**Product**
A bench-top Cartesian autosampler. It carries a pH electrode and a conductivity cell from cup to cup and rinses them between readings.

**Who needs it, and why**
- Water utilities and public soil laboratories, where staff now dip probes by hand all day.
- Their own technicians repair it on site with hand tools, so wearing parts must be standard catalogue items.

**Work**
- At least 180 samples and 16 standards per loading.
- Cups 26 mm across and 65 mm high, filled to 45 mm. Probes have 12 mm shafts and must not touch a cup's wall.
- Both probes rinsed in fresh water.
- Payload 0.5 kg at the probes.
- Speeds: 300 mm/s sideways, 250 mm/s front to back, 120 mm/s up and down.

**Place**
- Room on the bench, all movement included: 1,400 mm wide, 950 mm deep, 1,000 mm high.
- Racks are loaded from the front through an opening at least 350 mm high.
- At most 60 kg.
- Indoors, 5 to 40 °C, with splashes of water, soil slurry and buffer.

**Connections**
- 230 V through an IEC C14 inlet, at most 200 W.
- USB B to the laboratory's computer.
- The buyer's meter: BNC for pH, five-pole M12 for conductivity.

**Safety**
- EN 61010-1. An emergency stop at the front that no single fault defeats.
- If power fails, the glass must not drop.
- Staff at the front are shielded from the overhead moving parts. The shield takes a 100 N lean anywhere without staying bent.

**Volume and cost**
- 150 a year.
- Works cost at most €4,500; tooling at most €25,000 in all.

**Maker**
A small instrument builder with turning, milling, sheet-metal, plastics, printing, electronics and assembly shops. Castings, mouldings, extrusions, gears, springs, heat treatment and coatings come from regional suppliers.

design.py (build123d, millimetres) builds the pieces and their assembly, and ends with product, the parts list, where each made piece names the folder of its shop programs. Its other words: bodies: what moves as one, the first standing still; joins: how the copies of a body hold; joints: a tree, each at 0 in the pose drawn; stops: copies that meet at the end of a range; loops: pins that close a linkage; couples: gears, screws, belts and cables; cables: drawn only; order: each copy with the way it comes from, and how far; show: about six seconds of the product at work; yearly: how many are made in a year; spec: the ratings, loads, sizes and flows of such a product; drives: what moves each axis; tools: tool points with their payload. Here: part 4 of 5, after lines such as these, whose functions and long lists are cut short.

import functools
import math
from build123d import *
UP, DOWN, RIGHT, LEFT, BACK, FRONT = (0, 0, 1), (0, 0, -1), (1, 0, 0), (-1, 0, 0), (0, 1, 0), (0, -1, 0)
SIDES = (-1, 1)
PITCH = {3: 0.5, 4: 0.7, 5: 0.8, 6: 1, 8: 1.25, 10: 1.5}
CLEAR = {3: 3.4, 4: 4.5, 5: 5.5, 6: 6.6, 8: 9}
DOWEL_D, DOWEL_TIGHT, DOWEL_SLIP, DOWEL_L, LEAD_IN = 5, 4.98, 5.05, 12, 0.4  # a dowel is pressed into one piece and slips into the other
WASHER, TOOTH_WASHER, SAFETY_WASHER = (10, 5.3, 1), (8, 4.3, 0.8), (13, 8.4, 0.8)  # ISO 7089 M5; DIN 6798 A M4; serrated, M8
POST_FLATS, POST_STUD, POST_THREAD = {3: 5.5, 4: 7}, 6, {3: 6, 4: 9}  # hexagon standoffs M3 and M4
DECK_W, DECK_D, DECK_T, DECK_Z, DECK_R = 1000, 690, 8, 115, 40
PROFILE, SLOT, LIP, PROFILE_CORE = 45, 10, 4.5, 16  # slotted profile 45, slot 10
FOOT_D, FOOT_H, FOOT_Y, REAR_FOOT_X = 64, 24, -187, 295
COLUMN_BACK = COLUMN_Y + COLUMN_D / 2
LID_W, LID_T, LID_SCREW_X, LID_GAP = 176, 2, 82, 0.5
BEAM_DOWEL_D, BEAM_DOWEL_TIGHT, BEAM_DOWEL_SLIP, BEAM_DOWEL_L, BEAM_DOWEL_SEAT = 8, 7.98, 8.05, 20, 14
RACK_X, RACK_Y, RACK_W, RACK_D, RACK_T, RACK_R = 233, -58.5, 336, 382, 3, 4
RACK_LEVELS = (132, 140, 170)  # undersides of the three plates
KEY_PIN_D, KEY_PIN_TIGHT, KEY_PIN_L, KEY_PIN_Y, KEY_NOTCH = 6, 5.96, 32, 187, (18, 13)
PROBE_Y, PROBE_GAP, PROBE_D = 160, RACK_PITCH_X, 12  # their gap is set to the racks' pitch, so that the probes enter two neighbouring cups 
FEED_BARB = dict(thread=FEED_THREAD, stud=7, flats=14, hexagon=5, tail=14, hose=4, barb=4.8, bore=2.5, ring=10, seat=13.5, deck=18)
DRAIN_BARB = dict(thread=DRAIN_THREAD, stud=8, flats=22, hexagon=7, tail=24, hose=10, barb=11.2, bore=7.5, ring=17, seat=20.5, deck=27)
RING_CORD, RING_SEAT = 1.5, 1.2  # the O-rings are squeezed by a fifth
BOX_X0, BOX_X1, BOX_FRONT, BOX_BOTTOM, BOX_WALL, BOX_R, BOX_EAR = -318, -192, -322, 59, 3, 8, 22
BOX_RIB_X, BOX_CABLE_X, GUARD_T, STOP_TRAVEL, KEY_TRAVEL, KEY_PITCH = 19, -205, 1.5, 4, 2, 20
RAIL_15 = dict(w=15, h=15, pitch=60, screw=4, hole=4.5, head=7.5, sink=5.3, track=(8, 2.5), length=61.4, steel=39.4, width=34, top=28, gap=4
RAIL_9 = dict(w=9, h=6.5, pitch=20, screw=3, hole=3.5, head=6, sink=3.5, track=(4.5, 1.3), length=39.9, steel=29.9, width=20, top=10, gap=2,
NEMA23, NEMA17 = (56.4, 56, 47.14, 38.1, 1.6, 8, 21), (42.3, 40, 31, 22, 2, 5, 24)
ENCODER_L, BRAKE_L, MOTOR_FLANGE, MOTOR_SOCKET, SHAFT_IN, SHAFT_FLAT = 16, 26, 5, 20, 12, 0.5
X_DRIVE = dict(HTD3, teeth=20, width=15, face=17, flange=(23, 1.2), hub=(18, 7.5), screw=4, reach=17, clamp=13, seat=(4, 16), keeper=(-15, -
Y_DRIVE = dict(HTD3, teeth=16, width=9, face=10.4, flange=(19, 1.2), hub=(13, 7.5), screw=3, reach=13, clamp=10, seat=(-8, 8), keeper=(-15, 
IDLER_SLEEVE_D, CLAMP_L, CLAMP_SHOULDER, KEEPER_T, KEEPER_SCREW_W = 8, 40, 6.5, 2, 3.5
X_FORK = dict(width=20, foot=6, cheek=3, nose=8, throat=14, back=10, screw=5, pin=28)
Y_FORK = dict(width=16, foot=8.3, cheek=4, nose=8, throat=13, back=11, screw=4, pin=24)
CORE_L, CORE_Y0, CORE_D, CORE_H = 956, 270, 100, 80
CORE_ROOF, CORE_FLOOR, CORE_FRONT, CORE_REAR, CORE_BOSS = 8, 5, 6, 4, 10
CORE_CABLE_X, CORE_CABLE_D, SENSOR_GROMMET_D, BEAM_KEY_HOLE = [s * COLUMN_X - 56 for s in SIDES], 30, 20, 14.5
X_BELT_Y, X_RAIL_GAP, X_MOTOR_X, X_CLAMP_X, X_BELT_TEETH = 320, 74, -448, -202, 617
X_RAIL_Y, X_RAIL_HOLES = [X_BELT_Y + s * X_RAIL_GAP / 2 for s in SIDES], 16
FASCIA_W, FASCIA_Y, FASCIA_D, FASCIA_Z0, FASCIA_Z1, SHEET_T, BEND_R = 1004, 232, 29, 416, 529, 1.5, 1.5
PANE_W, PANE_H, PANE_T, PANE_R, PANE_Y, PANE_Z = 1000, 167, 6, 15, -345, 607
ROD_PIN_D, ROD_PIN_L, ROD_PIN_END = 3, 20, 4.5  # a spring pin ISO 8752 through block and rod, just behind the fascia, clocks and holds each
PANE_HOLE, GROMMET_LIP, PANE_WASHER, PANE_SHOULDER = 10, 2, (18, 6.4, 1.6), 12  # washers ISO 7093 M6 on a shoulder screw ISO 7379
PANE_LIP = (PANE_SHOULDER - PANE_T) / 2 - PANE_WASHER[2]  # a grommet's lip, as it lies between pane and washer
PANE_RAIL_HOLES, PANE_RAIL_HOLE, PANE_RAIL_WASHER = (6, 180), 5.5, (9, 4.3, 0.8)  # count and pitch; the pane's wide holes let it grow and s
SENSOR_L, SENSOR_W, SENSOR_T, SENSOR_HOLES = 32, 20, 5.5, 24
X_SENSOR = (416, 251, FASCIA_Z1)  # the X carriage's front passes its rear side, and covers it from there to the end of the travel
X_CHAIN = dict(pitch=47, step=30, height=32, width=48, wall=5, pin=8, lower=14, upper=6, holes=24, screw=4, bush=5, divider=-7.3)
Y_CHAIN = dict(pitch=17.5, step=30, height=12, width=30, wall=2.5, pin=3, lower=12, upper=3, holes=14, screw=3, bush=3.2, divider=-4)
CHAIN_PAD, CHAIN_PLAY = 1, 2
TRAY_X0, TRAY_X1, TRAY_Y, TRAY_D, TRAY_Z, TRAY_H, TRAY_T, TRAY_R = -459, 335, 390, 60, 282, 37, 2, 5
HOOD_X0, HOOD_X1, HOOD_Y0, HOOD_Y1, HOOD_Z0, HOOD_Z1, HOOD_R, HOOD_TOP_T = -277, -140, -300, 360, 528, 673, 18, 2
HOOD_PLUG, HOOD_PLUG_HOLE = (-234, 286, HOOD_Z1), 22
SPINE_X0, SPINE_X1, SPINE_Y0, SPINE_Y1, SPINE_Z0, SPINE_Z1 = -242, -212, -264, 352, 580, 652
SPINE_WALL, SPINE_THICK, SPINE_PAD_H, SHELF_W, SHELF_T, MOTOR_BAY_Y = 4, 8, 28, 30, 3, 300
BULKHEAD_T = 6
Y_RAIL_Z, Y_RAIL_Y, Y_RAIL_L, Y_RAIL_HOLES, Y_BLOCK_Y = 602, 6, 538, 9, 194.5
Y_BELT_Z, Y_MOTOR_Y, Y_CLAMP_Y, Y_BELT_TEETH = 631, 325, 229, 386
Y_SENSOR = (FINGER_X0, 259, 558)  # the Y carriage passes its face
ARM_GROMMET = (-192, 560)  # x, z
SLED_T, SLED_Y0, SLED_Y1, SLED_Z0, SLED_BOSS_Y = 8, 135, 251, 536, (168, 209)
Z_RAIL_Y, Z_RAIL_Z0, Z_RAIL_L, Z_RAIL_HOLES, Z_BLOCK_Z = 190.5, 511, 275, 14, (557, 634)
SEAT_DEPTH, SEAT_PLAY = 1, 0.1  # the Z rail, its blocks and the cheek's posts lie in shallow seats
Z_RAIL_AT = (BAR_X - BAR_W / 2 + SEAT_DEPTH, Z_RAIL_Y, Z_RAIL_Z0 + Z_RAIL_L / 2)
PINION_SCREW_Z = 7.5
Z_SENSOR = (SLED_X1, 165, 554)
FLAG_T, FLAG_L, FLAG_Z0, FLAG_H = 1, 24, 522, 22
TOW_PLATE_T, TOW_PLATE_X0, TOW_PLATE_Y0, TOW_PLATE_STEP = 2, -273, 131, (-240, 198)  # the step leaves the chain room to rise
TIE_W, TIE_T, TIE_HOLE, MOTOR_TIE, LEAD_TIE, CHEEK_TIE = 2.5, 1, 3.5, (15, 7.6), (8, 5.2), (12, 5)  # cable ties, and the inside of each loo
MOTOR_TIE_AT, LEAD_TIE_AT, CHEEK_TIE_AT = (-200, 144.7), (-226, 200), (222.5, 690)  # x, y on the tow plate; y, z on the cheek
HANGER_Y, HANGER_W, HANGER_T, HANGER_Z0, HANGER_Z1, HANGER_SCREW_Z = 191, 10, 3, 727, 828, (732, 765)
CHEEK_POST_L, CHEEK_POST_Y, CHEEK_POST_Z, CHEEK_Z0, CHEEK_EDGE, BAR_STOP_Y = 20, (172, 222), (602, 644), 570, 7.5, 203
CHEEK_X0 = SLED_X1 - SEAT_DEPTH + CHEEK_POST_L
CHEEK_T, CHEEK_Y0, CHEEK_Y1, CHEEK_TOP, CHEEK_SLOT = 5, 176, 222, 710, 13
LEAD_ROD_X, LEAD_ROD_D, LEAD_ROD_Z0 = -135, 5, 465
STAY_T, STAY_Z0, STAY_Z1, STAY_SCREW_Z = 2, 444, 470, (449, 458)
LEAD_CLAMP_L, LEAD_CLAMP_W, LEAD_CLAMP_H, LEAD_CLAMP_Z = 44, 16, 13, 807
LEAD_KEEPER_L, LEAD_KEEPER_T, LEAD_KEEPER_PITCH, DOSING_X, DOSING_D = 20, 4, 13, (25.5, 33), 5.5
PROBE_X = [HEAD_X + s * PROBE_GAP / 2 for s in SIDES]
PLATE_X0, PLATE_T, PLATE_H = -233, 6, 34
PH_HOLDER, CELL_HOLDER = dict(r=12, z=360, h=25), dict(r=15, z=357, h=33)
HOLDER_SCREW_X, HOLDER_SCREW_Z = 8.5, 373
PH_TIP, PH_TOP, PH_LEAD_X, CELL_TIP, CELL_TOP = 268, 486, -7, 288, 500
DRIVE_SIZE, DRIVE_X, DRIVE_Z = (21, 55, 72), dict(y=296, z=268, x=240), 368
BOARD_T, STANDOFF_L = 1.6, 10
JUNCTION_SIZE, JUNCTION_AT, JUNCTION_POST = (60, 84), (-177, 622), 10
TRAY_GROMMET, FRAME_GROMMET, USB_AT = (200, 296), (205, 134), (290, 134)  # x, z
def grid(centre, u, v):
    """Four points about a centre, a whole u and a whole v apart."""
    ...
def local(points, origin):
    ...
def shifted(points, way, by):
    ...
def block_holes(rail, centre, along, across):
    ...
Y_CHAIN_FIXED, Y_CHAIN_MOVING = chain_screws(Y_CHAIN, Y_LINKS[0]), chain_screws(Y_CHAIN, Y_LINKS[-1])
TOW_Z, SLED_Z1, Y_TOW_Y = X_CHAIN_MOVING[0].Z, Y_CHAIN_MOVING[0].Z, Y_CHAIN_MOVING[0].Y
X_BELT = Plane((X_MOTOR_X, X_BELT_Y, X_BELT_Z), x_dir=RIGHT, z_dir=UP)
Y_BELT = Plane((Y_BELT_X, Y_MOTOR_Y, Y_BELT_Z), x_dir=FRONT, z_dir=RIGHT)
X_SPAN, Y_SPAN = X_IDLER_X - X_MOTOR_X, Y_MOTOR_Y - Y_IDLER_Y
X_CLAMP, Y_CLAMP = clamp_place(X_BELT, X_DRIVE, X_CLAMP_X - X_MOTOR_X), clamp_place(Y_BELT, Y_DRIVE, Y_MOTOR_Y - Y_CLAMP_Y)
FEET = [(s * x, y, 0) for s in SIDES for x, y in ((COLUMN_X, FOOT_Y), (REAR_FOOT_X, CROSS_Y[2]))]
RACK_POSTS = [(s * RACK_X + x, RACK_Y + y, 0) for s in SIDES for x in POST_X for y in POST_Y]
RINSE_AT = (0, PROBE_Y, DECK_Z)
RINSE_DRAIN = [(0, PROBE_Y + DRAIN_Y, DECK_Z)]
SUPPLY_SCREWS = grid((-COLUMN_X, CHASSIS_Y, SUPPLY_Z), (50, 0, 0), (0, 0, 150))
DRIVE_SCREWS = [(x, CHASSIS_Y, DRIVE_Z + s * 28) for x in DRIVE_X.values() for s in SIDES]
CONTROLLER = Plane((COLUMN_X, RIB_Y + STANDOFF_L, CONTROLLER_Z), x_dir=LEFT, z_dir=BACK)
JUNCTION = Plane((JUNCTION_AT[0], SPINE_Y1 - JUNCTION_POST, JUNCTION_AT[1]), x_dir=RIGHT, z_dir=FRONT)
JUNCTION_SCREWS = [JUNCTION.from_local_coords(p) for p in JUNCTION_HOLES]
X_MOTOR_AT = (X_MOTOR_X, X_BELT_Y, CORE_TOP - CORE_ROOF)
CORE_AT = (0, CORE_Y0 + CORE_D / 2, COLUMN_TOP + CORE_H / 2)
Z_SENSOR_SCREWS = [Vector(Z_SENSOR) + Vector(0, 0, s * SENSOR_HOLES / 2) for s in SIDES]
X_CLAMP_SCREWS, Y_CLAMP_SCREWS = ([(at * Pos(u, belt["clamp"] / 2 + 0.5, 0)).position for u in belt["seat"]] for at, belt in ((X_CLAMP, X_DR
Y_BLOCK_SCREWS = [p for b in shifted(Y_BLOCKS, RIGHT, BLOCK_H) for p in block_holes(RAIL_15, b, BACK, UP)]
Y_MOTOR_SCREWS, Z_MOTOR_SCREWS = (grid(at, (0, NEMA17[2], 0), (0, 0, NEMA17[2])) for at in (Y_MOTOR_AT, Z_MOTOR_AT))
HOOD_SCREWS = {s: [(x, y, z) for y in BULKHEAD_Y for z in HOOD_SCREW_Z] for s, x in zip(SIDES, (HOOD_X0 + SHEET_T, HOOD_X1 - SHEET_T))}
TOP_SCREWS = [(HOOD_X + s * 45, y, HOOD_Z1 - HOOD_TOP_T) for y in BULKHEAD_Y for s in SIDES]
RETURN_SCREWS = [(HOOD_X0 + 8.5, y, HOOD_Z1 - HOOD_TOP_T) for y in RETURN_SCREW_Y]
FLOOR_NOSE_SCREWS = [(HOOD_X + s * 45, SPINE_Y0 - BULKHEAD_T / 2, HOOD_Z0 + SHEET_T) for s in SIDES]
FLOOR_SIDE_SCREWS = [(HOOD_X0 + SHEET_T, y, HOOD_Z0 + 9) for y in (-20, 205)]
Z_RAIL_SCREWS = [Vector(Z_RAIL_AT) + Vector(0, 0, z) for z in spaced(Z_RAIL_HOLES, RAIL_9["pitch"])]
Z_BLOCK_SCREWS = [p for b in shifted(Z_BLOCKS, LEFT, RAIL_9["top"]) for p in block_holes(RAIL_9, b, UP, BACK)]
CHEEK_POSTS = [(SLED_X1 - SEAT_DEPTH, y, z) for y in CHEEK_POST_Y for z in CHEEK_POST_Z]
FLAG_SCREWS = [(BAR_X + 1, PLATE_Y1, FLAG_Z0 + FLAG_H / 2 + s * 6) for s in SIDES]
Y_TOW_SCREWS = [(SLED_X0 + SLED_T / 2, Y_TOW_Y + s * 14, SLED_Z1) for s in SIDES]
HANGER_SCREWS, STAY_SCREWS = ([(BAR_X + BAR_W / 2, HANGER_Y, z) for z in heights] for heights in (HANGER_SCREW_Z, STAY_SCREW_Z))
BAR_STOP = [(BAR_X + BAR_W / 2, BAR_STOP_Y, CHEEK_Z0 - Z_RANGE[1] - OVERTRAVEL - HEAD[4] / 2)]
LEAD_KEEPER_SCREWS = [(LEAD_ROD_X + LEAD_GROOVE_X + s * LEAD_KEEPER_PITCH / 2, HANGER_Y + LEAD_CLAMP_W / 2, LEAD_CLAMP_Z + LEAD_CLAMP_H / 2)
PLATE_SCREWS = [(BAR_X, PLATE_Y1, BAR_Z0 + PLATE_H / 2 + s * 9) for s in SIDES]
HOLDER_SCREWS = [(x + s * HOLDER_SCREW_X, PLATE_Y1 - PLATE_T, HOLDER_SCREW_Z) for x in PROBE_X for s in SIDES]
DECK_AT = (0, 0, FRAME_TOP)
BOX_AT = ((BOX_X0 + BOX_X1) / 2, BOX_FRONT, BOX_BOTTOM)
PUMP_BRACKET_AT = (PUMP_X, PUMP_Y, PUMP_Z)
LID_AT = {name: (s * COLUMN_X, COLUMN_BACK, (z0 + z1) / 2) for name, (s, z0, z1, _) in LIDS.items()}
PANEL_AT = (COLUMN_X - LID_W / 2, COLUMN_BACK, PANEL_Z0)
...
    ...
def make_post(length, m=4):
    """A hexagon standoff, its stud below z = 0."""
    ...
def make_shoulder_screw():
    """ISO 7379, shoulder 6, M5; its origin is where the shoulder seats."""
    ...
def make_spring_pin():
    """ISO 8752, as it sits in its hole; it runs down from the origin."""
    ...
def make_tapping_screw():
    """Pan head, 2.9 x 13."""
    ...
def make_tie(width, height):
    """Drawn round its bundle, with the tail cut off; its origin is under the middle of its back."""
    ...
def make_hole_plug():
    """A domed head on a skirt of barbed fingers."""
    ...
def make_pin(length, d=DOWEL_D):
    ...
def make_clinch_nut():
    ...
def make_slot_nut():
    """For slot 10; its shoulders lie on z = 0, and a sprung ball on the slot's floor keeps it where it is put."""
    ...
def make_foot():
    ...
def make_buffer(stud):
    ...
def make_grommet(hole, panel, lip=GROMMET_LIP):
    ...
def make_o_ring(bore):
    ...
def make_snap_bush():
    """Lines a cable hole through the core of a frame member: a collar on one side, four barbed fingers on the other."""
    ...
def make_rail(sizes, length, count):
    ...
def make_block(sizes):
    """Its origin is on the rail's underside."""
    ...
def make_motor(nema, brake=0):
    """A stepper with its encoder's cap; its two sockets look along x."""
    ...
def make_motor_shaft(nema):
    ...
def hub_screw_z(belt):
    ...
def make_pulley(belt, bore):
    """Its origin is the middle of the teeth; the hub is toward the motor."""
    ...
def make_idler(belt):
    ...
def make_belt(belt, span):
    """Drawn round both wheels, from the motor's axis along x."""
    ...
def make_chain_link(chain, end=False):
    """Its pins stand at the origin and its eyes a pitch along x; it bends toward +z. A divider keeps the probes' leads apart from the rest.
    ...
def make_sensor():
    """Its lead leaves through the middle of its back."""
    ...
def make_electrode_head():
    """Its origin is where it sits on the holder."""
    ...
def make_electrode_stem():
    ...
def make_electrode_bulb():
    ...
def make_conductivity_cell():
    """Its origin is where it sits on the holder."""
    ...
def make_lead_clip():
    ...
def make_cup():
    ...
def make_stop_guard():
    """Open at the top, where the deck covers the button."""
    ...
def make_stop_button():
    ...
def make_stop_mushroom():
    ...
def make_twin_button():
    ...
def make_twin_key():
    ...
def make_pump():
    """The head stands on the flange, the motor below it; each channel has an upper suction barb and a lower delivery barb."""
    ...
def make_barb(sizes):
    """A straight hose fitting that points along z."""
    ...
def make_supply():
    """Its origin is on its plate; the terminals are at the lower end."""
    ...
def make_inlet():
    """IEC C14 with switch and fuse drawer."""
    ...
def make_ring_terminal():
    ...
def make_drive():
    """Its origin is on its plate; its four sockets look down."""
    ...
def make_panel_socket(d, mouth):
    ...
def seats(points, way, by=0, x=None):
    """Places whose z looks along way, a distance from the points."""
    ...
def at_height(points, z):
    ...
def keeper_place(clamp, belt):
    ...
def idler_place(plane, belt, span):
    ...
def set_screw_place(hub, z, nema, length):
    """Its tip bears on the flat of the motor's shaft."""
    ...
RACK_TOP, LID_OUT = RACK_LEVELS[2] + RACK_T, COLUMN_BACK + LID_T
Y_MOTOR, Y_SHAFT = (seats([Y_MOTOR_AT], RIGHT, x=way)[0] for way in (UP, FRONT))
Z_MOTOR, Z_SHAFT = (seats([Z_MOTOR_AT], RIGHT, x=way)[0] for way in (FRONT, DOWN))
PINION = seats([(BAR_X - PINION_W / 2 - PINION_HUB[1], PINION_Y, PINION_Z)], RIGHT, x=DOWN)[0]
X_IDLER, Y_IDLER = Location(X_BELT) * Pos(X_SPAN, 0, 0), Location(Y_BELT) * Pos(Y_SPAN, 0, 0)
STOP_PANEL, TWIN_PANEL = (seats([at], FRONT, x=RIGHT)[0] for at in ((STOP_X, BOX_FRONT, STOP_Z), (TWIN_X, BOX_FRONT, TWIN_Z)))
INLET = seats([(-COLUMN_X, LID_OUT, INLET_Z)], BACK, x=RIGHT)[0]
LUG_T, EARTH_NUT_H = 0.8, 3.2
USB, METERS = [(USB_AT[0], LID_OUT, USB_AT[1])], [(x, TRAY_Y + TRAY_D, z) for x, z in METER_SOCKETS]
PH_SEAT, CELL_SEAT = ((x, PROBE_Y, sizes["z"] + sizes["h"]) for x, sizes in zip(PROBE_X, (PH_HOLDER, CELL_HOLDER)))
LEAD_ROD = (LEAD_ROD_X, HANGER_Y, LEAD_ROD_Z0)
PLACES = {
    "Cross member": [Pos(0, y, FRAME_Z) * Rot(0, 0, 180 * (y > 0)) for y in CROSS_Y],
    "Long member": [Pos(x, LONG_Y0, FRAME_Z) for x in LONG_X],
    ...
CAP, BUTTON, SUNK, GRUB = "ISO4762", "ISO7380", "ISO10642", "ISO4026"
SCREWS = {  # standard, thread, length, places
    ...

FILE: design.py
    "Junction screw": (BUTTON, 3, 16, seats(JUNCTION_SCREWS, FRONT, BOARD_T)),
    "Shelf chain screw": (SUNK, 3, 6, seats(Y_CHAIN_FIXED, DOWN, SHELF_T)),
    "Hood screw": (BUTTON, 3, 8, [at for s in SIDES for at in seats(HOOD_SCREWS[s], (s, 0, 0), SHEET_T)]),
    "Top screw": (BUTTON, 3, 8, seats(TOP_SCREWS, UP, HOOD_TOP_T)),
    "Return screw": (BUTTON, 3, 5, seats(RETURN_SCREWS, UP, HOOD_TOP_T)),
    "Floor screw": (BUTTON, 3, 8, seats(FLOOR_NOSE_SCREWS, DOWN, SHEET_T)),
    "Flange screw": (BUTTON, 3, 6, seats(FLOOR_SIDE_SCREWS, LEFT, SHEET_T)),
    "Y keeper screw": (BUTTON, 3, 8, [keeper_place(Y_CLAMP, Y_DRIVE) * at for at in seats([(u, 0, -KEEPER_SCREW_W) for u in Y_DRIVE["keeper"]], FRONT, KEEPER_T)]),
    "Y block screw": (CAP, 4, 8, seats(Y_BLOCK_SCREWS, RIGHT, SLED_T - 4.2)),
    "Y clamp screw": (CAP, 4, 10, seats(Y_CLAMP_SCREWS, RIGHT, SLED_T - 4.2)),
    "Z motor screw": (CAP, 3, 8, seats(Z_MOTOR_SCREWS, RIGHT, SLED_T - 3.5)),
    "Pinion screw with thread lock": (GRUB, 3, 4, set_screw_place(PINION, PINION_SCREW_Z, NEMA17, 4)),
    "Z sensor screw": (SUNK, 3, 12, seats(Z_SENSOR_SCREWS, RIGHT, SENSOR_T)),
    "Z block screw": (CAP, 3, 6, seats(Z_BLOCK_SCREWS, LEFT, SLED_T - SEAT_DEPTH - 3.5)),
    "Z rail screw": (CAP, 3, 8, seats(Z_RAIL_SCREWS, LEFT, RAIL_9["h"] - RAIL_9["sink"])),
    "Flag screw": (BUTTON, 3, 6, seats(FLAG_SCREWS, FRONT, FLAG_T)),
    "Cheek screw": (SUNK, 4, 12, seats(CHEEK_POSTS, RIGHT, CHEEK_POST_L + CHEEK_T)),
    "Tow plate screw": (BUTTON, 3, 8, seats(Y_TOW_SCREWS, UP, TOW_PLATE_T)),
    "Plate chain screw": (BUTTON, 3, 5, seats(Y_CHAIN_MOVING, UP, TOW_PLATE_T)),
    "Stop screw": (CAP, 4, 8, seats(BAR_STOP, RIGHT)),
    "Hanger screw": (CAP, 3, 10, seats(HANGER_SCREWS, RIGHT, HANGER_T)),
    "Stay screw": (CAP, 3, 8, seats(STAY_SCREWS, RIGHT, STAY_T)),
    "Lead rod screw": (BUTTON, 3, 8, at_height([LEAD_ROD], HANGER_Z1)),
    "Lead clamp screw": (GRUB, 3, 5, seats([(LEAD_ROD_X, HANGER_Y, LEAD_CLAMP_Z + LEAD_CLAMP_H / 2)], BACK, LEAD_ROD_D / 2 + 5)),

    "Lead keeper screw": (BUTTON, 3, 12, seats(LEAD_KEEPER_SCREWS, BACK, LEAD_KEEPER_T)),
    "Probe plate screw": (CAP, 4, 16, seats(PLATE_SCREWS, FRONT, PLATE_T)),
    "Holder screw": (CAP, 3, 12, seats(HOLDER_SCREWS, BACK, PLATE_T)),
    "Probe screw": (GRUB, 4, 6, seats([(x, PROBE_Y, HOLDER_SCREW_Z) for x in PROBE_X], FRONT, PROBE_D / 2 + 6)),
}
PLACES.update({name: screw[3] for name, screw in SCREWS.items()})


def placed(piece, name):
    return [at * piece for at in PLACES[name]]


def screws(name):
    return placed(make_screw(*SCREWS[name][:3]), name)


if __name__ == "__main__":
    assembly = Compound(children=[
        *placed(make_cross_member(), "Cross member"),  # Cross member
        *placed(make_long_member(), "Long member"),  # Long member
        *placed(make_slot_nut(), "Deck nut"),  # Deck nut
        *placed(make_slot_nut(), "Box nut"),  # Box nut
        *placed(make_slot_nut(), "Bracket nut"),  # Bracket nut
        *placed(make_snap_bush(), "Cable bush"),  # Cable bush
        *placed(make_foot(), "Foot"),  # Foot
        *placed(make_nut(10, 16, 5), "Foot nut"),  # Foot nut
        *placed(make_sleeve(20, 10.5, 2), "Foot washer"),  # Foot washer
        Pos(DECK_AT) * make_deck(),  # Deck-1
        *placed(make_column(), "Column"),  # Column
        *placed(make_sleeve(*SAFETY_WASHER), "Column washer"),  # Column washer
        *placed(make_sleeve(*SAFETY_WASHER), "Beam washer"),  # Beam washer
        *placed(make_pin(BEAM_DOWEL_L, BEAM_DOWEL_D), "Beam dowel"),  # Beam dowel
        *placed(make_rack_rail(), "Rack rail"),  # Rack rail
        *placed(make_rack_floor(), "Rack floor"),  # Rack floor
        *placed(make_rack_plate(), "Rack plate"),  # Rack plate
        *placed(make_standards_floor(), "Standards floor"),  # Standards floor
        *placed(make_standards_plate(), "Standards plate"),  # Standards plate
        *placed(make_sleeve(8, 4, RACK_LEVELS[0] - DECK_Z), "Standards foot"),  # Standards foot
        *placed(make_pin(KEY_PIN_L, KEY_PIN_D), "Key pin"),  # Key pin
        *placed(make_sleeve(8, 4.2, RACK_LEVELS[1] - RACK_LEVELS[0] - RACK_T), "Short spacer"),  # Short spacer
        *placed(make_sleeve(8, 4.2, RACK_LEVELS[2] - RACK_LEVELS[1] - RACK_T), "Long spacer"),  # Long spacer
        *placed(make_sleeve(8, 4, RACK_LEVELS[0] - DECK_Z), "Rack foot"),  # Rack foot
        *placed(make_cup(), "Sample cup"),  # Sample cup
        Pos(RINSE_AT) * make_rinse_block(),  # Rinse block-1
        *placed(make_barb(FEED_BARB), "Feed barb"),  # Feed barb
        *placed(make_o_ring(FEED_BARB["ring"]), "Feed O-ring"),  # Feed O-ring
        seats(RINSE_DRAIN, DOWN)[0] * make_barb(DRAIN_BARB),  # Drain barb-1
        seats(RINSE_DRAIN, DOWN, -RING_SEAT / 2)[0] * make_o_ring(DRAIN_BARB["ring"]),  # Drain O-ring-1
        Pos(PUMP_BRACKET_AT) * make_pump_bracket(),  # Pump bracket-1
        seats([PUMP_BRACKET_AT], BACK, x=RIGHT)[0] * make_pump(),  # Rinse pump-1
        *placed(make_nut(3, 5.5, 4), "Pump nut"),  # Pump nut
        Pos(BOX_AT) * make_switch_box(),  # Switch box-1
        Pos(BOX_AT) * make_switch_cover(),  # Switch cover-1
        *placed(make_tapping_screw(), "Cover screw"),  # Cover screw
        *placed(make_sleeve(*WASHER), "Box washer"),  # Box washer
        STOP_PANEL * make_stop_guard(),  # Stop guard-1
        STOP_PANEL * Pos(0, 0, GUARD_T) * make_stop_button(),  # Stop button-1
        STOP_PANEL * Pos(0, 0, GUARD_T) * make_stop_mushroom(),  # Stop mushroom-1
        STOP_PANEL * Pos(0, 0, -BOX_WALL - 6) * make_sleeve(29, 22, 6),  # Stop button nut-1
        TWIN_PANEL * make_twin_button(),  # Twin button-1
        TWIN_PANEL * Pos(0, KEY_PITCH / 2, 0) * make_twin_key(),  # Green key-1
        TWIN_PANEL * Pos(0, -KEY_PITCH / 2, 0) * make_twin_key(),  # Red key-1
        TWIN_PANEL * Pos(0, 0, -BOX_WALL - 4) * make_sleeve(21, 16, 4),  # Twin button nut-1
        Pos(LID_AT["supply"]) * make_supply_lid(),  # Supply lid-1
        Pos(SUPPLY_AT) * make_supply_plate(),  # Supply plate-1
        Pos(SUPPLY_AT) * Rot(0, 0, 180) * make_supply(),  # Power supply-1
        Pos(LID_AT["inlet"]) * make_inlet_panel(),  # Inlet panel-1
        INLET * make_inlet(),  # Mains inlet-1
        *placed(make_nut(3, 5.5, 2.4), "Inlet nut"),  # Inlet nut
        *placed(make_nut(4, 7, EARTH_NUT_H), "Earth nut"),  # Earth nut
        *placed(make_ring_terminal(), "Earth terminal"),  # Earth terminal
        *placed(make_sleeve(*TOOTH_WASHER), "Earth lock washer"),  # Earth lock washer
        Pos(LID_AT["controller"]) * make_controller_lid(),  # Controller lid-1
        Pos(LID_AT["socket"]) * make_socket_panel(),  # Socket panel-1
        Pos(PANEL_AT) * make_cable_panel(),  # Cable panel-1
        Pos(LID_AT["drive"]) * make_drive_lid(),  # Drive lid-1
        Pos(DRIVE_PLATE_AT) * make_drive_plate(),  # Drive plate-1
        *placed(make_drive(), "Motor drive"),  # Motor drive
        *placed(make_post(STANDOFF_L, 3), "Standoff"),  # Standoff
        Location(CONTROLLER) * make_controller_board(),  # Controller board-1
        seats([(TRAY_GROMMET[0], LID_OUT, TRAY_GROMMET[1])], BACK)[0] * make_grommet(30, LID_T),  # Tray grommet-1
        seats([(FRAME_GROMMET[0], LID_OUT, FRAME_GROMMET[1])], BACK)[0] * make_grommet(20, LID_T),  # Frame grommet-1
        seats(USB, BACK)[0] * make_panel_socket(20, 4),  # USB socket-1
        seats(USB, FRONT, LID_T)[0] * make_nut(20, 24, 4),  # USB socket nut-1
        seats(METERS, BACK)[0] * make_panel_socket(12, 12),  # Electrode socket-1
        seats(METERS, FRONT, TRAY_T)[0] * make_nut(12, 15, 3),  # Electrode socket nut-1
        seats(METERS, BACK)[1] * make_panel_socket(12, 12),  # Cell socket-1
        seats(METERS, FRONT, TRAY_T)[1] * make_nut(12, 15, 3),  # Cell socket nut-1
        *placed(make_post(TRAY_Y - COLUMN_BACK), "Tray post"),  # Tray post
        Pos(TRAY_AT) * make_chain_tray(),  # Chain tray-1
        Pos(CORE_AT) * make_beam_core(),  # Beam core-1
        seats([(X_SENSOR[0], CORE_Y0, CORE_AT[2])], FRONT)[0] * make_grommet(SENSOR_GROMMET_D, CORE_FRONT),  # Beam grommet-1
        *placed(make_end_cap(), "End cap"),  # End cap
        *placed(make_nip_guard(), "Nip guard"),  # Nip guard
        *placed(make_tapping_screw(), "Nip guard screw"),  # Nip guard screw
        *placed(make_rod_block(), "Rod block"),  # Rod block
        Pos(FASCIA_AT) * make_fascia(),  # Fascia-1
        Pos(X_SENSOR) * make_sensor(),  # X home sensor-1
        *placed(make_nut(3, 5.5, 2.4), "X sensor nut"),  # X sensor nut
        *placed(make_guard_rod(), "Guard rod"),  # Guard rod
        *placed(make_spring_pin(), "Rod pin"),  # Rod pin
        Pos(0, PANE_Y, PANE_Z) * make_guard_pane(),  # Guard pane-1
        *placed(make_grommet(PANE_HOLE, PANE_T, PANE_LIP), "Pane grommet"),  # Pane grommet
        *placed(make_sleeve(*PANE_WASHER), "Pane washer"),  # Pane washer
        *placed(make_shoulder_screw(), "Pane screw"),  # Pane screw
        *placed(make_pane_rail(), "Pane rail"),  # Pane rail
        *placed(make_sleeve(*PANE_RAIL_WASHER), "Pane rail washer"),  # Pane rail washer
        *placed(make_stop_block(), "Stop block"),  # Stop block
        *placed(make_buffer(10), "X buffer"),  # X buffer
        *placed(make_rail(RAIL_15, CORE_L, X_RAIL_HOLES), "X rail"),  # X rail
        *placed(make_block(RAIL_15), "X block"),  # X block
        Pos(X_MOTOR_AT) * make_motor(NEMA23),  # X motor-1
        Pos(X_MOTOR_AT) * make_motor_shaft(NEMA23),  # X motor shaft-1
        Location(X_BELT) * make_pulley(X_DRIVE, NEMA23[5]),  # X pulley-1
        Location(X_BELT) * make_belt(X_DRIVE, X_SPAN),  # X belt-1
        idler_place(X_BELT, X_DRIVE, X_SPAN) * make_idler(X_DRIVE),  # X idler-1
        X_IDLER * Pos(0, 0, -idler_width(X_DRIVE) / 2) * make_sleeve(IDLER_SLEEVE_D, DOWEL_D, idler_width(X_DRIVE)),  # X idler sleeve-1
        X_IDLER * Pos(0, 0, idler_width(X_DRIVE) / 2 + X_FORK["cheek"] - X_FORK["pin"]) * make_pin(X_FORK["pin"]),  # X idler pin-1
        X_IDLER * make_x_fork(),  # X fork-1
        X_CLAMP * make_x_belt_clamp(),  # X belt clamp-1
        keeper_place(X_CLAMP, X_DRIVE) * make_x_belt_keeper(),  # X belt keeper-1
        Pos(CARRIAGE_AT) * make_x_carriage(),  # X carriage-1
        Pos(TOW_AT) * make_tow_arm(),  # Tow arm-1
        *placed(make_chain_link(X_CHAIN, end=True), "X chain end"),  # X chain end
        *placed(make_chain_link(X_CHAIN), "X chain link"),  # X chain link
        *placed(make_pin(DOWEL_L), "Dowel"),  # Dowel
        Pos(RISER_AT) * make_riser(),  # Riser-1
        Pos(SPINE_AT) * make_spine(),  # Spine-1
        Pos(NOSE_AT) * make_nose_bulkhead(),  # Nose bulkhead-1
        Pos(TAIL_AT) * make_tail_bulkhead(),  # Tail bulkhead-1
        *placed(make_sleeve(6, 3.2, JUNCTION_POST), "Junction spacer"),  # Junction spacer
        Location(JUNCTION) * make_junction_board(),  # Junction board-1
        seats([(ARM_GROMMET[0], SPINE_Y1 + BULKHEAD_T, ARM_GROMMET[1])], BACK)[0] * make_grommet(30, BULKHEAD_T),  # Arm grommet-1
        Pos(HOOD_AT) * make_hood_skirt(),  # Hood skirt-1
        Pos(HOOD_TOP_AT) * make_hood_top(),  # Hood top-1
        Pos(HOOD_PLUG) * make_hole_plug(),  # Hood plug-1
        *placed(make_clinch_nut(), "Return nut"),  # Return nut
        Pos(HOOD_AT) * make_hood_floor(),  # Hood floor-1
        *placed(make_clinch_nut(), "Floor nut"),  # Floor nut
        seats([Y_SENSOR], LEFT, x=UP)[0] * make_sensor(),  # Y home sensor-1
        *placed(make_buffer(6), "Y buffer"),  # Y buffer
        seats([(SPINE_X1, Y_RAIL_Y, Y_RAIL_Z)], RIGHT, x=BACK)[0] * make_rail(RAIL_15, Y_RAIL_L, Y_RAIL_HOLES),  # Y rail-1
        *placed(make_block(RAIL_15), "Y block"),  # Y block
        Y_MOTOR * make_motor(NEMA17),  # Y motor-1
        Y_SHAFT * make_motor_shaft(NEMA17),  # Y motor shaft-1
        Location(Y_BELT) * make_pulley(Y_DRIVE, NEMA17[5]),  # Y pulley-1
        Location(Y_BELT) * make_belt(Y_DRIVE, Y_SPAN),  # Y belt-1
        idler_place(Y_BELT, Y_DRIVE, Y_SPAN) * make_idler(Y_DRIVE),  # Y idler-1
        Y_IDLER * Pos(0, 0, -idler_width(Y_DRIVE) / 2) * make_sleeve(IDLER_SLEEVE_D, DOWEL_D, idler_width(Y_DRIVE)),  # Y idler sleeve-1
        Y_IDLER * Pos(0, 0, idler_width(Y_DRIVE) / 2 + Y_FORK["cheek"] - Y_FORK["pin"]) * make_pin(Y_FORK["pin"]),  # Y idler pin-1
        Y_IDLER * make_y_fork(),  # Y fork-1
        Y_CLAMP * make_y_belt_clamp(),  # Y belt clamp-1
        keeper_place(Y_CLAMP, Y_DRIVE) * make_y_belt_keeper(),  # Y belt keeper-1
        Pos(SLED_AT) * make_y_carriage(),  # Y carriage-1
        Pos(Y_TOW_AT) * make_y_tow_plate(),  # Y tow plate-1
        Pos(*MOTOR_TIE_AT, SLED_Z1 + TOW_PLATE_T) * Rot(0, 0, 90) * make_tie(*MOTOR_TIE),  # Motor cable tie-1
        Pos(*LEAD_TIE_AT, SLED_Z1 + TOW_PLATE_T) * make_tie(*LEAD_TIE),  # Lead tie-1
        seats([(CHEEK_X0, *CHEEK_TIE_AT)], LEFT, x=BACK)[0] * make_tie(*CHEEK_TIE),  # Cheek tie-1
        *placed(make_chain_link(Y_CHAIN, end=True), "Y chain end"),  # Y chain end
        *placed(make_chain_link(Y_CHAIN), "Y chain link"),  # Y chain link
        Z_MOTOR * make_motor(NEMA17, BRAKE_L),  # Z motor-1
        Z_SHAFT * make_motor_shaft(NEMA17),  # Z motor shaft-1
        PINION * make_pinion(),  # Pinion-1
        seats([Z_SENSOR], RIGHT, x=UP)[0] * make_sensor(),  # Z home sensor-1
        *placed(make_block(RAIL_9), "Z block"),  # Z block
        seats([Z_RAIL_AT], LEFT, x=UP)[0] * make_rail(RAIL_9, Z_RAIL_L, Z_RAIL_HOLES),  # Z rail-1
        Pos(FLAG_AT) * make_z_flag(),  # Z flag-1
        *placed(make_post(CHEEK_POST_L), "Cheek post"),  # Cheek post
        Pos(CHEEK_AT) * make_cheek(),  # Cheek-1
        Pos(BAR_AT) * make_z_bar(),  # Z bar-1
        Pos(HANGER_AT) * make_hanger(),  # Hanger-1
        Pos(STAY_AT) * make_lead_stay(),  # Lead stay-1
        Pos(LEAD_ROD) * make_lead_rod(),  # Lead rod-1
        Pos(LEAD_CLAMP_AT) * make_lead_clamp(),  # Lead clamp-1
        Pos(LEAD_KEEPER_AT) * make_lead_keeper(),  # Lead keeper-1
        *placed(make_lead_clip(), "Lead clip"),  # Lead clip
        Pos(PLATE_AT) * make_probe_plate(),  # Probe plate-1
        Pos(PROBE_X[0], PROBE_Y, PH_HOLDER["z"]) * make_ph_holder(),  # Electrode holder-1
        Pos(PROBE_X[1], PROBE_Y, CELL_HOLDER["z"]) * make_cell_holder(),  # Cell holder-1
        Pos(PH_SEAT) * make_electrode_head(),  # Electrode head-1
        Pos(PH_SEAT) * make_electrode_stem(),  # Electrode stem-1
        Pos(PROBE_X[0], PROBE_Y, PH_TIP) * make_electrode_bulb(),  # Electrode bulb-1
        Pos(CELL_SEAT) * make_conductivity_cell(),  # Conductivity cell-1
        *screws("Front frame screw"),  # Front frame screw
        *screws("Rear frame screw"),  # Rear frame screw
        *screws("Column screw"),  # Column screw
        *screws("Deck screw"),  # Deck screw
        *screws("Rack rail screw"),  # Rack rail screw
        *screws("Rinse block screw"),  # Rinse block screw
        *screws("Rack screw"),  # Rack screw
        *screws("Standards screw"),  # Standards screw
        *screws("Standards deck screw"),  # Standards deck screw
        *screws("Box screw"),  # Box screw
        *screws("Bracket screw"),  # Bracket screw
        *screws("Pump screw"),  # Pump screw
        *screws("Lid screw"),  # Lid screw
        *screws("Panel screw"),  # Panel screw
        *screws("Chassis screw"),  # Chassis screw
        *screws("Supply screw"),  # Supply screw
        *screws("Inlet screw"),  # Inlet screw
        *screws("Earth stud"),  # Earth stud
        *screws("Column earth screw"),  # Column earth screw
        *screws("Drive screw"),  # Drive screw
        *screws("Controller screw"),  # Controller screw
        *screws("Tray screw"),  # Tray screw
        *screws("Beam screw"),  # Beam screw
        *screws("X motor screw"),  # X motor screw
        *screws("X pulley screw with thread lock"),  # X pulley screw with thread lock
        *screws("X rail screw"),  # X rail screw
        *screws("Cap screw"),  # Cap screw
        *screws("X tension screw with thread lock"),  # X tension screw with thread lock
        *screws("Rod block screw"),  # Rod block screw
        *screws("Fascia screw"),  # Fascia screw
        *screws("Pane rail screw"),  # Pane rail screw
        *screws("X sensor screw"),  # X sensor screw
        *screws("Stop block screw"),  # Stop block screw
        *screws("Tray chain screw"),  # Tray chain screw
        *screws("X keeper screw"),  # X keeper screw
        *screws("X block screw"),  # X block screw
        *screws("X clamp screw"),  # X clamp screw
        *screws("Tow arm screw"),  # Tow arm screw
        *screws("Tow chain screw"),  # Tow chain screw
        *screws("Arm screw"),  # Arm screw
        *screws("Y rail screw"),  # Y rail screw
        *screws("Y motor screw"),  # Y motor screw
        *screws("Y pulley screw with thread lock"),  # Y pulley screw with thread lock
        *screws("Y tension screw with thread lock"),  # Y tension screw with thread lock
        *screws("Y sensor screw"),  # Y sensor screw
        *screws("Nose screw"),  # Nose screw
        *screws("Tail screw"),  # Tail screw
        *screws("Junction screw"),  # Junction screw
        *screws("Shelf chain screw"),  # Shelf chain screw
        *screws("Hood screw"),  # Hood screw
        *screws("Top screw"),  # Top screw
        *screws("Return screw"),  # Return screw
        *screws("Floor screw"),  # Floor screw
        *screws("Flange screw"),  # Flange screw
        *screws("Y keeper screw"),  # Y keeper screw
        *screws("Y block screw"),  # Y block screw
        *screws("Y clamp screw"),  # Y clamp screw
        *screws("Z motor screw"),  # Z motor screw
        *screws("Pinion screw with thread lock"),  # Pinion screw with thread lock
        *screws("Z sensor screw"),  # Z sensor screw
        *screws("Z block screw"),  # Z block screw
        *screws("Z rail screw"),  # Z rail screw
        *screws("Flag screw"),  # Flag screw
        *screws("Cheek screw"),  # Cheek screw
        *screws("Tow plate screw"),  # Tow plate screw
        *screws("Plate chain screw"),  # Plate chain screw
        *screws("Stop screw"),  # Stop screw
        *screws("Hanger screw"),  # Hanger screw
        *screws("Stay screw"),  # Stay screw
        *screws("Lead rod screw"),  # Lead rod screw
        *screws("Lead clamp screw"),  # Lead clamp screw
        *screws("Lead keeper screw"),  # Lead keeper screw
        *screws("Probe plate screw"),  # Probe plate screw
        *screws("Holder screw"),  # Holder screw
        *screws("Probe screw"),  # Probe screw
    ])


# ---------------------------------------------------------------- product

def made(folder, material, finish):
    return {"folder": folder, "material": material, "finish": finish}


def bought(name, material, finish, grams=None, threads=None, **more):
    return {"bought": name, "material": material, "finish": finish, **({"grams": grams} if grams else {}), **({"threads": threads} if threads else {}), **more}


def threads(points, way, d, length, male=False, pitch=None):
    return [{"male": male, "d": d, "pitch": pitch or PITCH[d], "from": list(p), "to": list(q)} for p, q in zip(shifted(points, way, 0), shifted(points, way, length))]


WHITE, WHITE_PLASTIC, RACK_GREY, BLACK = "#f3f3f1 paint", "#f3f3f1 plastic", "#dedfd8 plastic", "black plastic"
EXTRUDED, PLATE, SHEET, STAINLESS, ACETAL = "aluminium 6063-T6", "aluminium 6061-T6", "aluminium 5052-H32", "stainless steel 304", "acetal (POM)"
A2 = {"material": STAINLESS, "finish": "stainless steel"}
SPLASHED = ["Deck screw", "Rack rail screw", "Rinse block screw", "Rack screw", "Standards screw", "Standards deck screw", "Stay screw", "Probe plate screw", "Holder screw"]
X_MOTOR_NAME = "closed-loop stepper motor NEMA 23 with encoder, 24 V 2.8 A, 1.2 N m"
Y_MOTOR_NAME = "closed-loop stepper motor NEMA 17 with encoder, 24 V 1.7 A, 0.42 N m"
Z_MOTOR_NAME = "closed-loop stepper motor NEMA 17 with encoder and spring brake, 24 V 1.7 A, 0.42 N m; the brake holds 0.4 N m"
X_RAIL_NAME, Y_RAIL_NAME = (f"profile rail and carriage 15, standard, {length} long, 11.4 kN" for length in (CORE_L, Y_RAIL_L))
Z_RAIL_NAME = f"profile rail and carriage miniature 9, long, {Z_RAIL_L} long, 2.55 kN"
X_IDLER_NAME, Y_IDLER_NAME = (f"idler pulley HTD 3M, {belt['teeth']} teeth, {belt['width']} mm belt, on two sealed ball bearings, bore 5" for belt in (X_DRIVE, Y_DRIVE))
X_CHAIN_NAME, Y_CHAIN_NAME = (f"energy chain {chain['height']} x {chain['width']}, pitch {chain['pitch']}" for chain in (X_CHAIN, Y_CHAIN))
STOP_NAME, TWIN_NAME = "emergency stop button 22 mm, 36 mm head, twist release, 2 NC, short body", "twin push button 16 mm, 1 NO + 1 NC"
USB_NAME, BNC_NAME, CELL_SOCKET_NAME = "USB B panel socket, M20", "BNC panel socket, insulated, M12", "round panel socket, 5 poles, M12"
ELECTRODE_NAME, SENSOR_NAME = "pH combination electrode, glass, 12 mm shaft, plug head", "flat inductive proximity sensor 24 V, NPN, 4 mm on all metals"
NEMA17_THREADS = threads(grid((0, 0, 0), (NEMA17[2], 0, 0), (0, NEMA17[2], 0)), DOWN, 3, 4.5)
BLOCK_THREADS, Z_BLOCK_THREADS = (threads(block_holes(rail, (0, 0, rail["top"]), RIGHT, BACK), DOWN, rail["screw"], rail["deep"]) for rail in (RAIL_15, RAIL_9))
SLOT_NUT = bought("T-slot nut for profile, slot 10, M5, with a sprung ball, steel", "mild steel", "zinc steel", 19, threads([(0, 0, 1.8)], DOWN, 5, 9.3))


def chain_end(name, chain):
    bushes = [(chain["pitch"] / 2, s * chain["holes"] / 2, -chain["height"] / 2 - CHAIN_PAD) for s in SIDES]
    return bought(name, "PA6", BLACK, threads=threads(bushes, UP, chain["screw"], chain["bush"]))


def pulley(belt, bore, grams):
    screw = threads([(bore / 2, 0, hub_screw_z(belt))], RIGHT, belt["screw"], (belt["hub"][0] - bore) / 2)
    return bought(f"timing pulley HTD 3M, {belt['teeth']} teeth, {belt['width']} mm belt, bore {bore}, hub {belt['hub'][0]}, one set screw", "aluminium 6061", "aluminium", grams, screw)


def barb(thread, sizes):
    name = f"hose barb fitting {thread}, hose {sizes['hose']} mm, PP, hexagon {sizes['flats']}"
    return bought(name, "PP", WHITE_PLASTIC, threads=threads(ORIGIN, DOWN, sizes["thread"][0], sizes["stud"], True, sizes["thread"][1]))


def grommet(hole, panel):
    return bought(f"rubber grommet for a {hole} mm hole, {panel} mm panel", "rubber", "black rubber", flexible=True)


def post(length, m=4):
    name = f"male-female hexagon standoff M{m} x {length} + {POST_STUD}, {POST_FLATS[m]} across flats, steel"
    return bought(name, "mild steel", "zinc steel", threads=threads(ORIGIN, DOWN, m, POST_STUD, True) + threads([(0, 0, length)], DOWN, m, POST_THREAD[m]))


def spacer(m, length):
    return bought(f"round spacer M{m} x {length:g}, nylon", "PA6", RACK_GREY)


PIECES = {
    "Cross member": made("cross_member", EXTRUDED, "aluminium"),
    "Long member": made("long_member", EXTRUDED, "aluminium"),
    "Deck": made("deck", "PVC", WHITE_PLASTIC),
    "Column": made("column", EXTRUDED, WHITE),
    "Supply lid": made("supply_lid", SHEET, "aluminium"),
    "Controller lid": made("controller_lid", SHEET, "aluminium"),
    "Cable panel": made("cable_panel", SHEET, "aluminium"),
    "Drive lid": made("drive_lid", SHEET, "aluminium"),
    "Switch box": made("switch_box", "PA12", WHITE_PLASTIC),
    "Pump bracket": made("pump_bracket", SHEET, "aluminium"),
    "Rack plate": made("rack_plate", "PP", RACK_GREY),
    "Rack floor": made("rack_floor", "PP", RACK_GREY),
    "Standards plate": made("standards_plate", "PP", RACK_GREY),
    "Standards floor": made("standards_floor", "PP", RACK_GREY),
    "Rack rail": made("rack_rail", "PVC", WHITE_PLASTIC),
    "Rinse block": made("rinse_block", "HDPE", WHITE_PLASTIC),
    "Beam core": made("beam_core", EXTRUDED, "aluminium"),
    "End cap": made("end_cap", PLATE, "aluminium"),
    "Nip guard": made("nip_guard", "PA12", WHITE_PLASTIC),
    "Rod block": made("rod_block", PLATE, "aluminium"),
    "Fascia": made("fascia", SHEET, WHITE),
    "Guard pane": made("guard_pane", "acrylic", "clear"),
    "Pane rail": made("pane_rail", PLATE, "aluminium"),
    "Guard rod": made("guard_rod", "alloy steel 42CrMo4", "black paint"),
    "Chain tray": made("chain_tray", SHEET, "aluminium"),
    "Stop block": made("stop_block", PLATE, "aluminium"),
    "X fork": made("x_fork", PLATE, "aluminium"),
    "Y fork": made("y_fork", PLATE, "aluminium"),
    "X belt clamp": made("x_belt_clamp", PLATE, "aluminium"),
    "Y belt clamp": made("y_belt_clamp", PLATE, "aluminium"),
    "X belt keeper": made("x_belt_keeper", STAINLESS, "stainless steel"),
    "Y belt keeper": made("y_belt_keeper", STAINLESS, "stainless steel"),
    "X carriage": made("x_carriage", PLATE, "aluminium"),
    "Tow arm": made("tow_arm", PLATE, "aluminium"),
    "Riser": made("riser", PLATE, "aluminium"),
    "Spine": made("spine", EXTRUDED, "aluminium"),
    "Nose bulkhead": made("nose_bulkhead", PLATE, "aluminium"),
    "Tail bulkhead": made("tail_bulkhead", PLATE, "aluminium"),
    "Hood skirt": made("hood_skirt", SHEET, WHITE),
    "Hood top": made("hood_top", SHEET, WHITE),
    "Hood floor": made("hood_floor", SHEET, WHITE),
    "Y carriage": made("y_carriage", PLATE, "aluminium"),
    "Y tow plate": made("y_tow_plate", SHEET, "aluminium"),
    "Z flag": made("z_flag", STAINLESS, "stainless steel"),
    "Cheek": made("cheek", PLATE, "aluminium"),
    "Z bar": made("z_bar", PLATE, "aluminium"),
    "Pinion": made("pinion", STAINLESS, "stainless steel"),
    "Hanger": made("hanger", STAINLESS, "stainless steel"),
    "Lead stay": made("lead_stay", STAINLESS, "stainless steel"),
    "Lead rod": made("lead_rod", STAINLESS, "stainless steel"),
    "Lead clamp": made("lead_clamp", ACETAL, "#d6d6d4 plastic"),
    "Probe plate": made("probe_plate", PLATE, "aluminium"),
    "Electrode holder": made("ph_holder", ACETAL, BLACK),
    "Cell holder": made("cell_holder", ACETAL, BLACK),
    "Controller board": made("controller_board", "FR4", "green plastic"),
    "Junction board": made("junction_board", "FR4", "green plastic"),
    "Inlet panel": made("inlet_panel", SHEET, "aluminium"),
    "Socket panel": made("socket_panel", SHEET, "aluminium"),
    "Supply plate": made("supply_plate", SHEET, "aluminium"),
    "Drive plate": made("drive_plate", SHEET, "aluminium"),
    "Lead keeper": made("lead_keeper", ACETAL, "#d6d6d4 plastic"),
    "Switch cover": made("switch_cover", "PA12", WHITE_PLASTIC),
    "Deck nut": SLOT_NUT, "Box nut": SLOT_NUT, "Bracket nut": SLOT_NUT,
    "Foot": bought("levelling foot M10 x 70, base 64, 350 kg", "PA6", BLACK, 85, threads([(0, 0, FOOT_H)], UP, 10, 70, True)),
    "Foot nut": {"bought": "ISO4035 M10"}, "Foot washer": {"bought": "ISO7089 M10"},
    **dict.fromkeys(("Rack foot", "Standards foot"), bought("round standoff M4 x 17, tapped through", "stainless steel", "stainless steel", threads=threads(ORIGIN, UP, 4, RACK_LEVELS[0] - DECK_Z))),
    "Key pin": {"bought": f"ISO2338 {KEY_PIN_D}x{KEY_PIN_L}", **A2},
    "Short spacer": spacer(4, RACK_LEVELS[1] - RACK_LEVELS[0] - RACK_T),
    "Long spacer": spacer(4, RACK_LEVELS[2] - RACK_LEVELS[1] - RACK_T),
    "Junction spacer": spacer(3, JUNCTION_POST),
    "Tray post": post(TRAY_Y - COLUMN_BACK), "Cheek post": post(CHEEK_POST_L), "Standoff": post(STANDOFF_L, 3),
    **dict.fromkeys(("Column washer", "Beam washer"), bought("serrated safety washer M8, 8.4 x 13 x 0.8", "spring steel", "zinc steel", 0.5)),
    "Beam dowel": {"bought": f"ISO2338 {BEAM_DOWEL_D}x{BEAM_DOWEL_L}"},
    "Nip guard screw": {"bought": "TAPPING 2.9x13"}, "Cover screw": {"bought": "TAPPING 2.9x13", **A2},
    "Pane screw": bought(f"shoulder screw 6 x {PANE_SHOULDER}, M5, ISO 7379, 12.9", "alloy steel 12.9", "blackened steel", 6.4, threads([(0, 0, -2.4)], DOWN, 5, 7.1, True)),
    "Pane washer": bought("large or penny washer ISO7093 M6, 18 x 1.6, zinc steel", "mild steel", "zinc steel", 2.8),
    "Rod pin": bought(f"slotted spring pin ISO 8752 {ROD_PIN_D} x {ROD_PIN_L}, heavy duty, 6.32 kN", "spring steel", "oiled spring steel", 0.66, flexible=True),

    **dict.fromkeys(("Motor cable tie", "Lead tie", "Cheek tie"), bought("cable tie 2.5 x 100, nylon, 80 N", "PA6", WHITE_PLASTIC, 0.3, flexible=True)),
    "Hood plug": bought("hole plug 22 mm, domed head 26.5, panel 0.8 to 3.2", "PA6", WHITE_PLASTIC, flexible=True),
    "Earth nut": {"bought": "ISO4032 M4"}, "Box washer": {"bought": "ISO7089 M5"}, "Pane rail washer": {"bought": "ISO7089 M4"},
    "Pump nut": {"bought": "ISO10511 M3"}, "Inlet nut": {"bought": "ISO4032 M3"}, "X sensor nut": {"bought": "ISO4032 M3"},
    "Floor nut": {"bought": "CLINCH M3"}, "Return nut": {"bought": "CLINCH M3"},
    "Dowel": {"bought": f"ISO2338 {DOWEL_D}x{DOWEL_L}"},
    "X idler pin": {"bought": f"ISO2338 {DOWEL_D}x{X_FORK['pin']}"},
    "Y idler pin": {"bought": f"ISO2338 {DOWEL_D}x{Y_FORK['pin']}"},
    "Sample cup": bought("sample cup 26 x 65", "PP", "#c4c5c2 plastic", prop=True),
    "Feed barb": barb("G1/8", FEED_BARB), "Drain barb": barb("G3/8", DRAIN_BARB),
    **{f"{port} O-ring": {"bought": f"ORING {sizes['ring']}x{RING_CORD}", "material": "rubber EPDM"} for port, sizes in (("Feed", FEED_BARB), ("Drain", DRAIN_BARB))},
    "Rinse pump": bought("peristaltic pump, two channels, 24 V 5 W", "PA6", BLACK, 140),
    "Stop guard": bought("guard collar for a 22 mm emergency stop button", "PA6", "#f08a12 plastic"),
    "Stop button": bought(STOP_NAME, "PA6", BLACK, 30, threads(ORIGIN, DOWN, 22, 13, True, 1.5)),
    "Stop mushroom": bought(STOP_NAME, "PA6", "#b5200e plastic", 12),
    "Stop button nut": bought(STOP_NAME, "PA6", "grey plastic", 2, threads(ORIGIN, UP, 22, 6, pitch=1.5)),
    "Twin button": bought(TWIN_NAME, "PA6", WHITE_PLASTIC, 12, threads(ORIGIN, DOWN, 16, 12, True, 1)),
    "Green key": bought(TWIN_NAME, "PC", "#1f7a2e plastic", 1.5),
    "Red key": bought(TWIN_NAME, "PC", "#9c1f22 plastic", 1.5),
    "Twin button nut": bought(TWIN_NAME, "PA6", "grey plastic", 1, threads(ORIGIN, UP, 16, 4, pitch=1)),
    "Power supply": bought("switching power supply in a case, 230 V to 24 V 8.8 A, 200 W", "aluminium", "aluminium", 660, threads(local(SUPPLY_SCREWS, SUPPLY_AT), FRONT, 4, 5)),
    "Mains inlet": bought("IEC appliance inlet with switch and fuse, C14, 10 A, screwed", "PA6", BLACK, 30),
    "Earth terminal": bought("insulated ring lug for M4 and 1.5 mm2", "copper", "red plastic", 1),
    "Motor drive": bought("closed-loop stepper drive 24 V 3 A, step and direction", "aluminium", "black paint", 110, threads([(0, 0, p[2] - DRIVE_Z) for p in DRIVE_SCREWS[:2]], FRONT, 3, 6)),
    "Tray grommet": grommet(30, LID_T), "Frame grommet": grommet(20, LID_T), "Arm grommet": grommet(30, BULKHEAD_T),
    "Beam grommet": grommet(SENSOR_GROMMET_D, CORE_FRONT), "Pane grommet": grommet(PANE_HOLE, PANE_T),
    "Cable bush": bought(f"nylon snap bush for a {CLEAR[8]} mm hole, {PROFILE_CORE} long", "PA6", RACK_GREY, flexible=True),
    "Earth lock washer": bought("serrated lock washer M4, DIN 6798 A, 4.3 x 8", "spring steel", "zinc steel", 0.2),
    "USB socket": bought(USB_NAME, "PA6", BLACK, 10, threads(ORIGIN, DOWN, 20, 10, True, 1)),
    "USB socket nut": bought(USB_NAME, "PA6", BLACK, 1, threads(ORIGIN, UP, 20, 4, pitch=1)),
    "Electrode socket": bought(BNC_NAME, "brass", "nickel", 12, threads(ORIGIN, DOWN, 12, 10, True, 1)),
    "Electrode socket nut": bought(BNC_NAME, "brass", "nickel", 2, threads(ORIGIN, UP, 12, 3, pitch=1)),
    "Cell socket": bought(CELL_SOCKET_NAME, "brass", "nickel", 12, threads(ORIGIN, DOWN, 12, 10, True, 1)),
    "Cell socket nut": bought(CELL_SOCKET_NAME, "brass", "nickel", 2, threads(ORIGIN, UP, 12, 3, pitch=1)),
    "X home sensor": bought(f"{SENSOR_NAME}, sensing at its side", "PBT-GF30", BLACK, 6), "Y home sensor": bought(SENSOR_NAME, "PBT-GF30", BLACK, 6), "Z home sensor": bought(SENSOR_NAME, "PBT-GF30", BLACK, 6),
    "X buffer": bought("rubber buffer 10 x 8, stud M4 x 10", "rubber", "black rubber", 2, threads(ORIGIN, DOWN, 4, 10, True)),
    "Y buffer": bought("rubber buffer 10 x 8, stud M4 x 6", "rubber", "black rubber", 2, threads(ORIGIN, DOWN, 4, 6, True)),
    "X rail": bought(X_RAIL_NAME, "bearing steel", "ground steel", 1390), "X block": bought(X_RAIL_NAME, "bearing steel", "ground steel", 180, BLOCK_THREADS),
    "Y rail": bought(Y_RAIL_NAME, "bearing steel", "ground steel", 780), "Y block": bought(Y_RAIL_NAME, "bearing steel", "ground steel", 180, BLOCK_THREADS),
    "Z rail": bought(Z_RAIL_NAME, "bearing steel", "ground steel", 105), "Z block": bought(Z_RAIL_NAME, "bearing steel", "ground steel", 26, Z_BLOCK_THREADS),
    "X motor": bought(X_MOTOR_NAME, "steel", "black paint", 700), "X motor shaft": bought(X_MOTOR_NAME, "steel", "ground steel", 13),
    "Y motor": bought(Y_MOTOR_NAME, "steel", "black paint", 320, NEMA17_THREADS), "Y motor shaft": bought(Y_MOTOR_NAME, "steel", "ground steel", 6),
    "Z motor": bought(Z_MOTOR_NAME, "steel", "black paint", 480, NEMA17_THREADS), "Z motor shaft": bought(Z_MOTOR_NAME, "steel", "ground steel", 6),
    "X pulley": pulley(X_DRIVE, NEMA23[5], 15), "Y pulley": pulley(Y_DRIVE, NEMA17[5], 8),
    "X idler": bought(X_IDLER_NAME, "aluminium 6061", "aluminium", 13), "X idler sleeve": bought(X_IDLER_NAME, "steel", "ground steel", 5),
    "Y idler": bought(Y_IDLER_NAME, "aluminium 6061", "aluminium", 5), "Y idler sleeve": bought(Y_IDLER_NAME, "steel", "ground steel", 3),
    "X belt": bought(f"timing belt HTD 3M, 15 wide, open, {X_BELT_TEETH} teeth", "rubber", "black rubber", 64, flexible=True),
    "Y belt": bought(f"timing belt HTD 3M, 9 wide, open, {Y_BELT_TEETH} teeth", "rubber", "black rubber", 24, flexible=True),
    "X chain end": chain_end(X_CHAIN_NAME, X_CHAIN), "X chain link": bought(X_CHAIN_NAME, "PA6", BLACK),
    "Y chain end": chain_end(Y_CHAIN_NAME, Y_CHAIN), "Y chain link": bought(Y_CHAIN_NAME, "PA6", BLACK),
    "Lead clip": bought("cable clip for a 5 mm rod and two 3 mm leads", "PA6", BLACK),
    "Electrode head": bought(ELECTRODE_NAME, "PP", BLACK, 40), "Electrode stem": bought(ELECTRODE_NAME, "glass", "clear", 18), "Electrode bulb": bought(ELECTRODE_NAME, "glass", BLACK, 1),
    "Conductivity cell": bought("conductivity cell with temperature element, 12 mm shaft, plug head", "PA6", BLACK, 50),
    **{name: {"bought": f"{standard} M{m}x{length}", **(A2 if name in SPLASHED else {})} for name, (standard, m, length, _) in SCREWS.items()},
    "Probe screw": bought("nylon set screw M4 x 6", "PA6", BLACK, threads=threads(ORIGIN, DOWN, 4, 6, True)),
}


def copies(name, part=slice(None)):
    return [f"{name}-{k + 1}" for k in range(len(PLACES.get(name, [name])))][part]


def every(names):
    return [copy for name in names.split(", ") for copy in copies(name)]


def put(what, way, travel):
    return [{"put": every(what) if isinstance(what, str) else what, "from": list(way), "travel": travel}]


def first(what):
    return [{"put": every(what) if isinstance(what, str) else what}]


def fit(name, travel=None, part=slice(None)):
    """Each copy goes in along its own axis: one step for each direction."""
    ways = {}
    for copy, at in zip(copies(name, part), PLACES[name][part]):
        ways.setdefault(tuple(round(v) for v in Plane(at).z_dir), []).append(copy)
    return [step for way, group in ways.items() for step in put(group, way, travel or SCREWS[name][2] + 12)]


def one_by_one(names, way, travel):
    return [step for name in names for step in put([name], way, travel)]


def group(name, steps, way, travel):
    return [{"group": name, "steps": steps}, *put([f"@{name}"], way, travel)]


def rack(kind, side, posts):
    """Built from the top plate down, so that the screws locate every spacer."""
    plates, own = copies(f"{kind} plate", slice(2 * side, 2 * side + 2)), slice(len(posts) * side // 2, len(posts) * (side + 1) // 2)
    start = len(RACK_POSTS) * (kind == "Standards")
    spacers = slice(start + own.start, start + own.stop)
    steps = (first(plates[1:]) + fit(f"{kind} screw", part=own) + put(copies("Long spacer", spacers), DOWN, 50) + put(plates[:1], DOWN, 20)
             + put(copies("Short spacer", spacers), DOWN, 20) + put([copies(f"{kind} floor")[side]], DOWN, 12) + put(copies(f"{kind} foot", own), DOWN, 10))
    return group(f"{kind.lower()} {side + 1}", steps, UP, 30)


def with_washers(kind, way, travel):
    """Each screw goes in with its washer on."""
    pairs = zip(copies(f"{kind} screw"), copies(f"{kind} washer"))
    return [step for screw, washer in pairs for step in group(f"{screw} and washer", first([screw]) + put([washer], [-v for v in way], 55), way, travel)]


def idler(axis):
    plane = X_BELT if axis == "X" else Y_BELT
    out = [round(v) for v in plane.z_dir]
    return group(f"{axis} idler", first(f"{axis} fork") + put(f"{axis} idler, {axis} idler sleeve", [round(-v) for v in plane.x_dir], 40) + put(f"{axis} idler pin", out, 35), out, 40)


def belt_on(axis, side):
    """The belt is led round both wheels, and its ends meet in the clamp."""
    return [{"put": [f"{axis} belt-1"], "in_place": "threaded"}] + put(f"{axis} belt keeper", side, 8) + fit(f"{axis} keeper screw")


def snapped(axis):
    return [{"put": [link], "in_place": "opened"} for link in copies(f"{axis} chain link") + [f"{axis} chain end-2"]]


ORDER = [
    # frame and columns
    *first(["Cross member-1"]), *put("Long member", BACK, 20), *put(["Box nut-2"], LEFT, 300), *put(["Box nut-1"], LEFT, 160),
    *put(copies("Deck nut", slice(0, None, 2)), BACK, 460), *put(copies("Deck nut", slice(1, None, 2)), BACK, 200),
    *put(["Cross member-2"], BACK, 20), *put(["Cross member-3"], BACK, 20), *put(["Bracket nut-1"], RIGHT, 400), *put(["Bracket nut-2"], RIGHT, 350),
    *fit("Front frame screw"), *fit("Rear frame screw"), *fit("Cable bush", 35), *put("Column", UP, 20), *with_washers("Column", DOWN, 65),
    *[step for k in range(len(FEET)) for step in group(f"foot {k + 1}", first([f"Foot-{k + 1}"]) + one_by_one([f"Foot nut-{k + 1}", f"Foot washer-{k + 1}"], UP, 45), DOWN, 40)],
    # deck, rinse station and switches
    *put("Deck", UP, 320), *fit("Deck screw"), *put("Key pin", UP, 12), *put("Rack rail", UP, 20), *fit("Rack rail screw"),
    *group("rinse", [*first("Rinse block"), *put("Feed O-ring, Drain O-ring", DOWN, 10), *put("Feed barb, Drain barb", DOWN, 25)], UP, 45), *fit("Rinse block screw"),
    *group("pump", [*first("Pump bracket"), *put("Rinse pump", BACK, 60), *fit("Pump screw"), *fit("Pump nut", 10)], BACK, 60), *fit("Bracket screw"),
    *group("switches", [*first("Switch cover"), *put("Stop guard", FRONT, 10), *put("Stop button, Stop mushroom", FRONT, 75), *put("Stop button nut", BACK, 35),
                        *put("Twin button, Green key, Red key", FRONT, 35), *put("Twin button nut", BACK, 30),
                        *put("Switch box", BACK, 35), *fit("Cover screw", 20)], FRONT, 75), *fit("Box washer", 10), *fit("Box screw"),
    # beam and X axis
    *put("Beam dowel", UP, 20), *put("Beam core", UP, 20), *with_washers("Beam", UP, 110), *put("Beam grommet", FRONT, 12),
    *group("X motor", [*first("X motor, X motor shaft"), *put("X pulley", UP, 30), *fit("X pulley screw with thread lock")], DOWN, 110), *fit("X motor screw", 85),
    *put("X rail", UP, 20), *fit("X rail screw"), *idler("X"), *put("X belt clamp", UP, 30), *belt_on("X", FRONT),
    *put(["X block-2", "X block-4"], LEFT, 340), *put(["X block-1", "X block-3"], LEFT, 280),
    *put(["End cap-1"], LEFT, 10), *put(["End cap-2"], RIGHT, 10), *fit("Cap screw"), *fit("X tension screw with thread lock"), *put("Nip guard", UP, 30), *fit("Nip guard screw", 20),
    *put("X carriage", UP, 20), *fit("X block screw"), *fit("X clamp screw"),
    *put("Tow arm", BACK, 20), *fit("Tow arm screw"),
    *put("Stop block", BACK, 20), *fit("Stop block screw"), *fit("X buffer", 14),
    *put("Rod block", FRONT, 20), *fit("Rod block screw"),
    *group("fascia", [*first("Fascia"), *put("X home sensor", UP, 10), *fit("X sensor screw"), *fit("X sensor nut", 10)], FRONT, 40), *fit("Fascia screw"),
